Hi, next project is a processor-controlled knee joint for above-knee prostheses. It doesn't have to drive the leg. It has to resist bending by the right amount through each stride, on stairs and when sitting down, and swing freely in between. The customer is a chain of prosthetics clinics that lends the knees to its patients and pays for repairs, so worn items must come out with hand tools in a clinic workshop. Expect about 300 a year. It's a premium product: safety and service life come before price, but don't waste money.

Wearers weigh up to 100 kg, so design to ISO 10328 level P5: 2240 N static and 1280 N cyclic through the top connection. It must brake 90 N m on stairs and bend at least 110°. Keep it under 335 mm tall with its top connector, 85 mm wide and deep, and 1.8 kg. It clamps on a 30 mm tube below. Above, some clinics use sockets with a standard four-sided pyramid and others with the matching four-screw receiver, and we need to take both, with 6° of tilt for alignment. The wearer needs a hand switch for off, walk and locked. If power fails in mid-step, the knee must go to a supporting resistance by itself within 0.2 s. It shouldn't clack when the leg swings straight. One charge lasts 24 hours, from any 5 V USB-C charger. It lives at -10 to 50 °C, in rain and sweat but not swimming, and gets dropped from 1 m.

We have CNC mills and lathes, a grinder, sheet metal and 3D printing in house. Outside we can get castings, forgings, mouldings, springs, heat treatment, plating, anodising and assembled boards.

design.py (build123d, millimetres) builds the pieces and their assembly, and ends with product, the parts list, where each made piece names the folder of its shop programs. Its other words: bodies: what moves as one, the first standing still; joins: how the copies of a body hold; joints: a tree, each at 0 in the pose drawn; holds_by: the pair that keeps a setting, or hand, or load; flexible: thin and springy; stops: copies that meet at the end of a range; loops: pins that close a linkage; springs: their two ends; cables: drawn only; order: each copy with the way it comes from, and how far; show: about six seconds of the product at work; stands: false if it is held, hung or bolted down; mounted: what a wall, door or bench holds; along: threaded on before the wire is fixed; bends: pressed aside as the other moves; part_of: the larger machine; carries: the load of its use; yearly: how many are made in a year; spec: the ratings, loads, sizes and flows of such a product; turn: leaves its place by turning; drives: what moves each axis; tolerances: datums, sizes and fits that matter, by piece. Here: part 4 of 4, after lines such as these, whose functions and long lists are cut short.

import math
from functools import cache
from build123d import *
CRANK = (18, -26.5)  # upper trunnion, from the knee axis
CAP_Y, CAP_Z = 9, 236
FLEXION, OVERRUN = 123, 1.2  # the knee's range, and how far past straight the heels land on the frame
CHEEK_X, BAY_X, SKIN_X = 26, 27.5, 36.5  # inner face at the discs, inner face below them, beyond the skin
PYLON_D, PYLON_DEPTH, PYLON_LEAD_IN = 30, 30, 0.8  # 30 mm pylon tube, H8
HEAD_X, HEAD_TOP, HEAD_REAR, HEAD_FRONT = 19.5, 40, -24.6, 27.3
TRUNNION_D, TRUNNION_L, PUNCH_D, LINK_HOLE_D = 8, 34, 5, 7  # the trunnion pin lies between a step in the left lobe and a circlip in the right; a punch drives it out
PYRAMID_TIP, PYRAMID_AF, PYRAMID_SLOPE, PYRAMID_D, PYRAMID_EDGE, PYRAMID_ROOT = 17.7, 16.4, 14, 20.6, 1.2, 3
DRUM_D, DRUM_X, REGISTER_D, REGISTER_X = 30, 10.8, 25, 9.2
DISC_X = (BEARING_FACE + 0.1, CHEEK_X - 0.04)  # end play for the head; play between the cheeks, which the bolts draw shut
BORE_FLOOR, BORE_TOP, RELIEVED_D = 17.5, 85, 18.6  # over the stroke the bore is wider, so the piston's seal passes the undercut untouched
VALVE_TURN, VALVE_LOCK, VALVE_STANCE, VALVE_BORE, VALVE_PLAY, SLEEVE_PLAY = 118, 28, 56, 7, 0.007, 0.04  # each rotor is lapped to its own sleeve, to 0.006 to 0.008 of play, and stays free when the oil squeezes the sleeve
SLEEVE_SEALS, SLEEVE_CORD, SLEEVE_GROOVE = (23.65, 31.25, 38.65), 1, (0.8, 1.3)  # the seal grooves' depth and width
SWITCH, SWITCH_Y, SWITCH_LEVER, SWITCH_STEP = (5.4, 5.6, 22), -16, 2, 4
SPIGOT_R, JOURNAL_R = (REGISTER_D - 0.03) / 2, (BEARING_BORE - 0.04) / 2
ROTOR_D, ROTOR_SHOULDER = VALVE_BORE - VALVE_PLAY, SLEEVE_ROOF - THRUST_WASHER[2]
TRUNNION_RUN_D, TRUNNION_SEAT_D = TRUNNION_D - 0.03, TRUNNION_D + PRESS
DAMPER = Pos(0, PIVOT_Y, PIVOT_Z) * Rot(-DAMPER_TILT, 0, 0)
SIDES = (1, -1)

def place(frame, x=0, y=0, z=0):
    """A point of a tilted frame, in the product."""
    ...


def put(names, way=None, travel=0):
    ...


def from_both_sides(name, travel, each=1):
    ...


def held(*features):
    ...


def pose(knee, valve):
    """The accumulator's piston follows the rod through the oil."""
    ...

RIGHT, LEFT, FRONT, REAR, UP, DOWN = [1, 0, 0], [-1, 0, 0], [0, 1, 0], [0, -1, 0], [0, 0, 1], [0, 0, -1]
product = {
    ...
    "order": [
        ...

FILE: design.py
        put("Right guard-1", RIGHT, 25), put("Left guard-1", LEFT, 25), *from_both_sides("Guard screw", 28, 2), *from_both_sides("Axis cap", 10), put("Clamp screw-1", RIGHT, 50),
        put("Pyramid adapter-1", UP, 20),
        *[put(f"Alignment screw-{k + 1}", place(Rot(0, 0, 90 * k) * Rot(0, 90 - PYRAMID_SLOPE, 0), z=1), 35) for k in range(4)],
    ],
    "show": [{"move": {"mode": SWITCH_STEP, "valve": VALVE_STANCE}, "seconds": 0.4}, {"move": pose(18, VALVE_STANCE), "seconds": 0.5}, {"move": pose(4, VALVE_TURN), "seconds": 0.4},
             {"move": pose(65, 90), "seconds": 0.6}, {"move": pose(0, 5), "seconds": 0.6}, {"move": pose(FLEXION, 62), "seconds": 1.9}, {"move": pose(0, 0), "seconds": 1.6}],
    "tolerances": {
        "Shin frame": held({"at": [0, 0, PYLON_DEPTH / 2], "d": PYLON_D, "size": "H8"}, *[{"at": [s * CHEEK_X, CAP_Y + 8, CAP_Z], "place": 0.025} for s in SIDES]),
        "Drum": held(*[{"at": [s * DRUM_X, 0, DRUM_D / 2 - 1.2], "place": 0.02} for s in SIDES]),
        **{f"{hand} disc": held({"at": [s * DISC_X[1], -8, -8], "place": 0.02}, {"at": [s * DRUM_X, 0, SPIGOT_R + 0.6], "place": 0.02}) for hand, s in zip(("Right", "Left"), SIDES)},
        "Knee head": held({"at": [HEAD_X / 2, *CRANK], "d": TRUNNION_D, "size": "H7"}),
        "Trunnion pin": held({"at": [0, 0, HEAD_X / 2], "d": TRUNNION_SEAT_D, "size": "h5"}),
        # After grinding they are matched by air gauge and lapped together, and stay a pair
        "Valve sleeve": held({"at": [0, 0, SLEEVE_SEALS[1]], "d": VALVE_BORE, "size": [-0.0015, 0.0015], "ra": 0.1}),
        "Valve rotor": held({"at": [0, 0, SLEEVE_SEALS[1]], "d": ROTOR_D, "size": [-0.0015, 0.0015], "ra": 0.1}),
    },
    "part_of": "above-knee prosthesis",
    "stands": False,
    "mounted": ["Shin frame-1"],  # it is worn, clamped on the pylon, with the socket on the adapter
    "carries": [{"on": ["Pyramid adapter-1"], "newtons": 1280}],  # ISO 10328 P5, cyclic load for a 100 kg user
    "spec": {
        "grams": 1700,
        "volts": 3.7, "watts": 0.1, "run_hours": 24,
        "celsius": [-10, 50], "drop_mm": 1000,
        # The relief valve's 280 bar holds 118 N m straight, 180 at 45 degrees and 94 at 110
        "loads": [{"on": "Pyramid adapter-1", "newtons": 2240, "way": DOWN}, {"joint": "knee", "newton_metres": 90}, {"in": "Damper body-1", "bar": 280}],
        "flows": [{"of": "hydraulic oil", "bar": 280, "in": place(DAMPER, 0, -7.7, BORE_TOP - 10), "out": place(DAMPER, 0, -4, BORE_FLOOR + 1), "open": {"valve": VALVE_TURN}, "shut": {"valve": VALVE_LOCK}, "bore": 1.5}],
    },
}
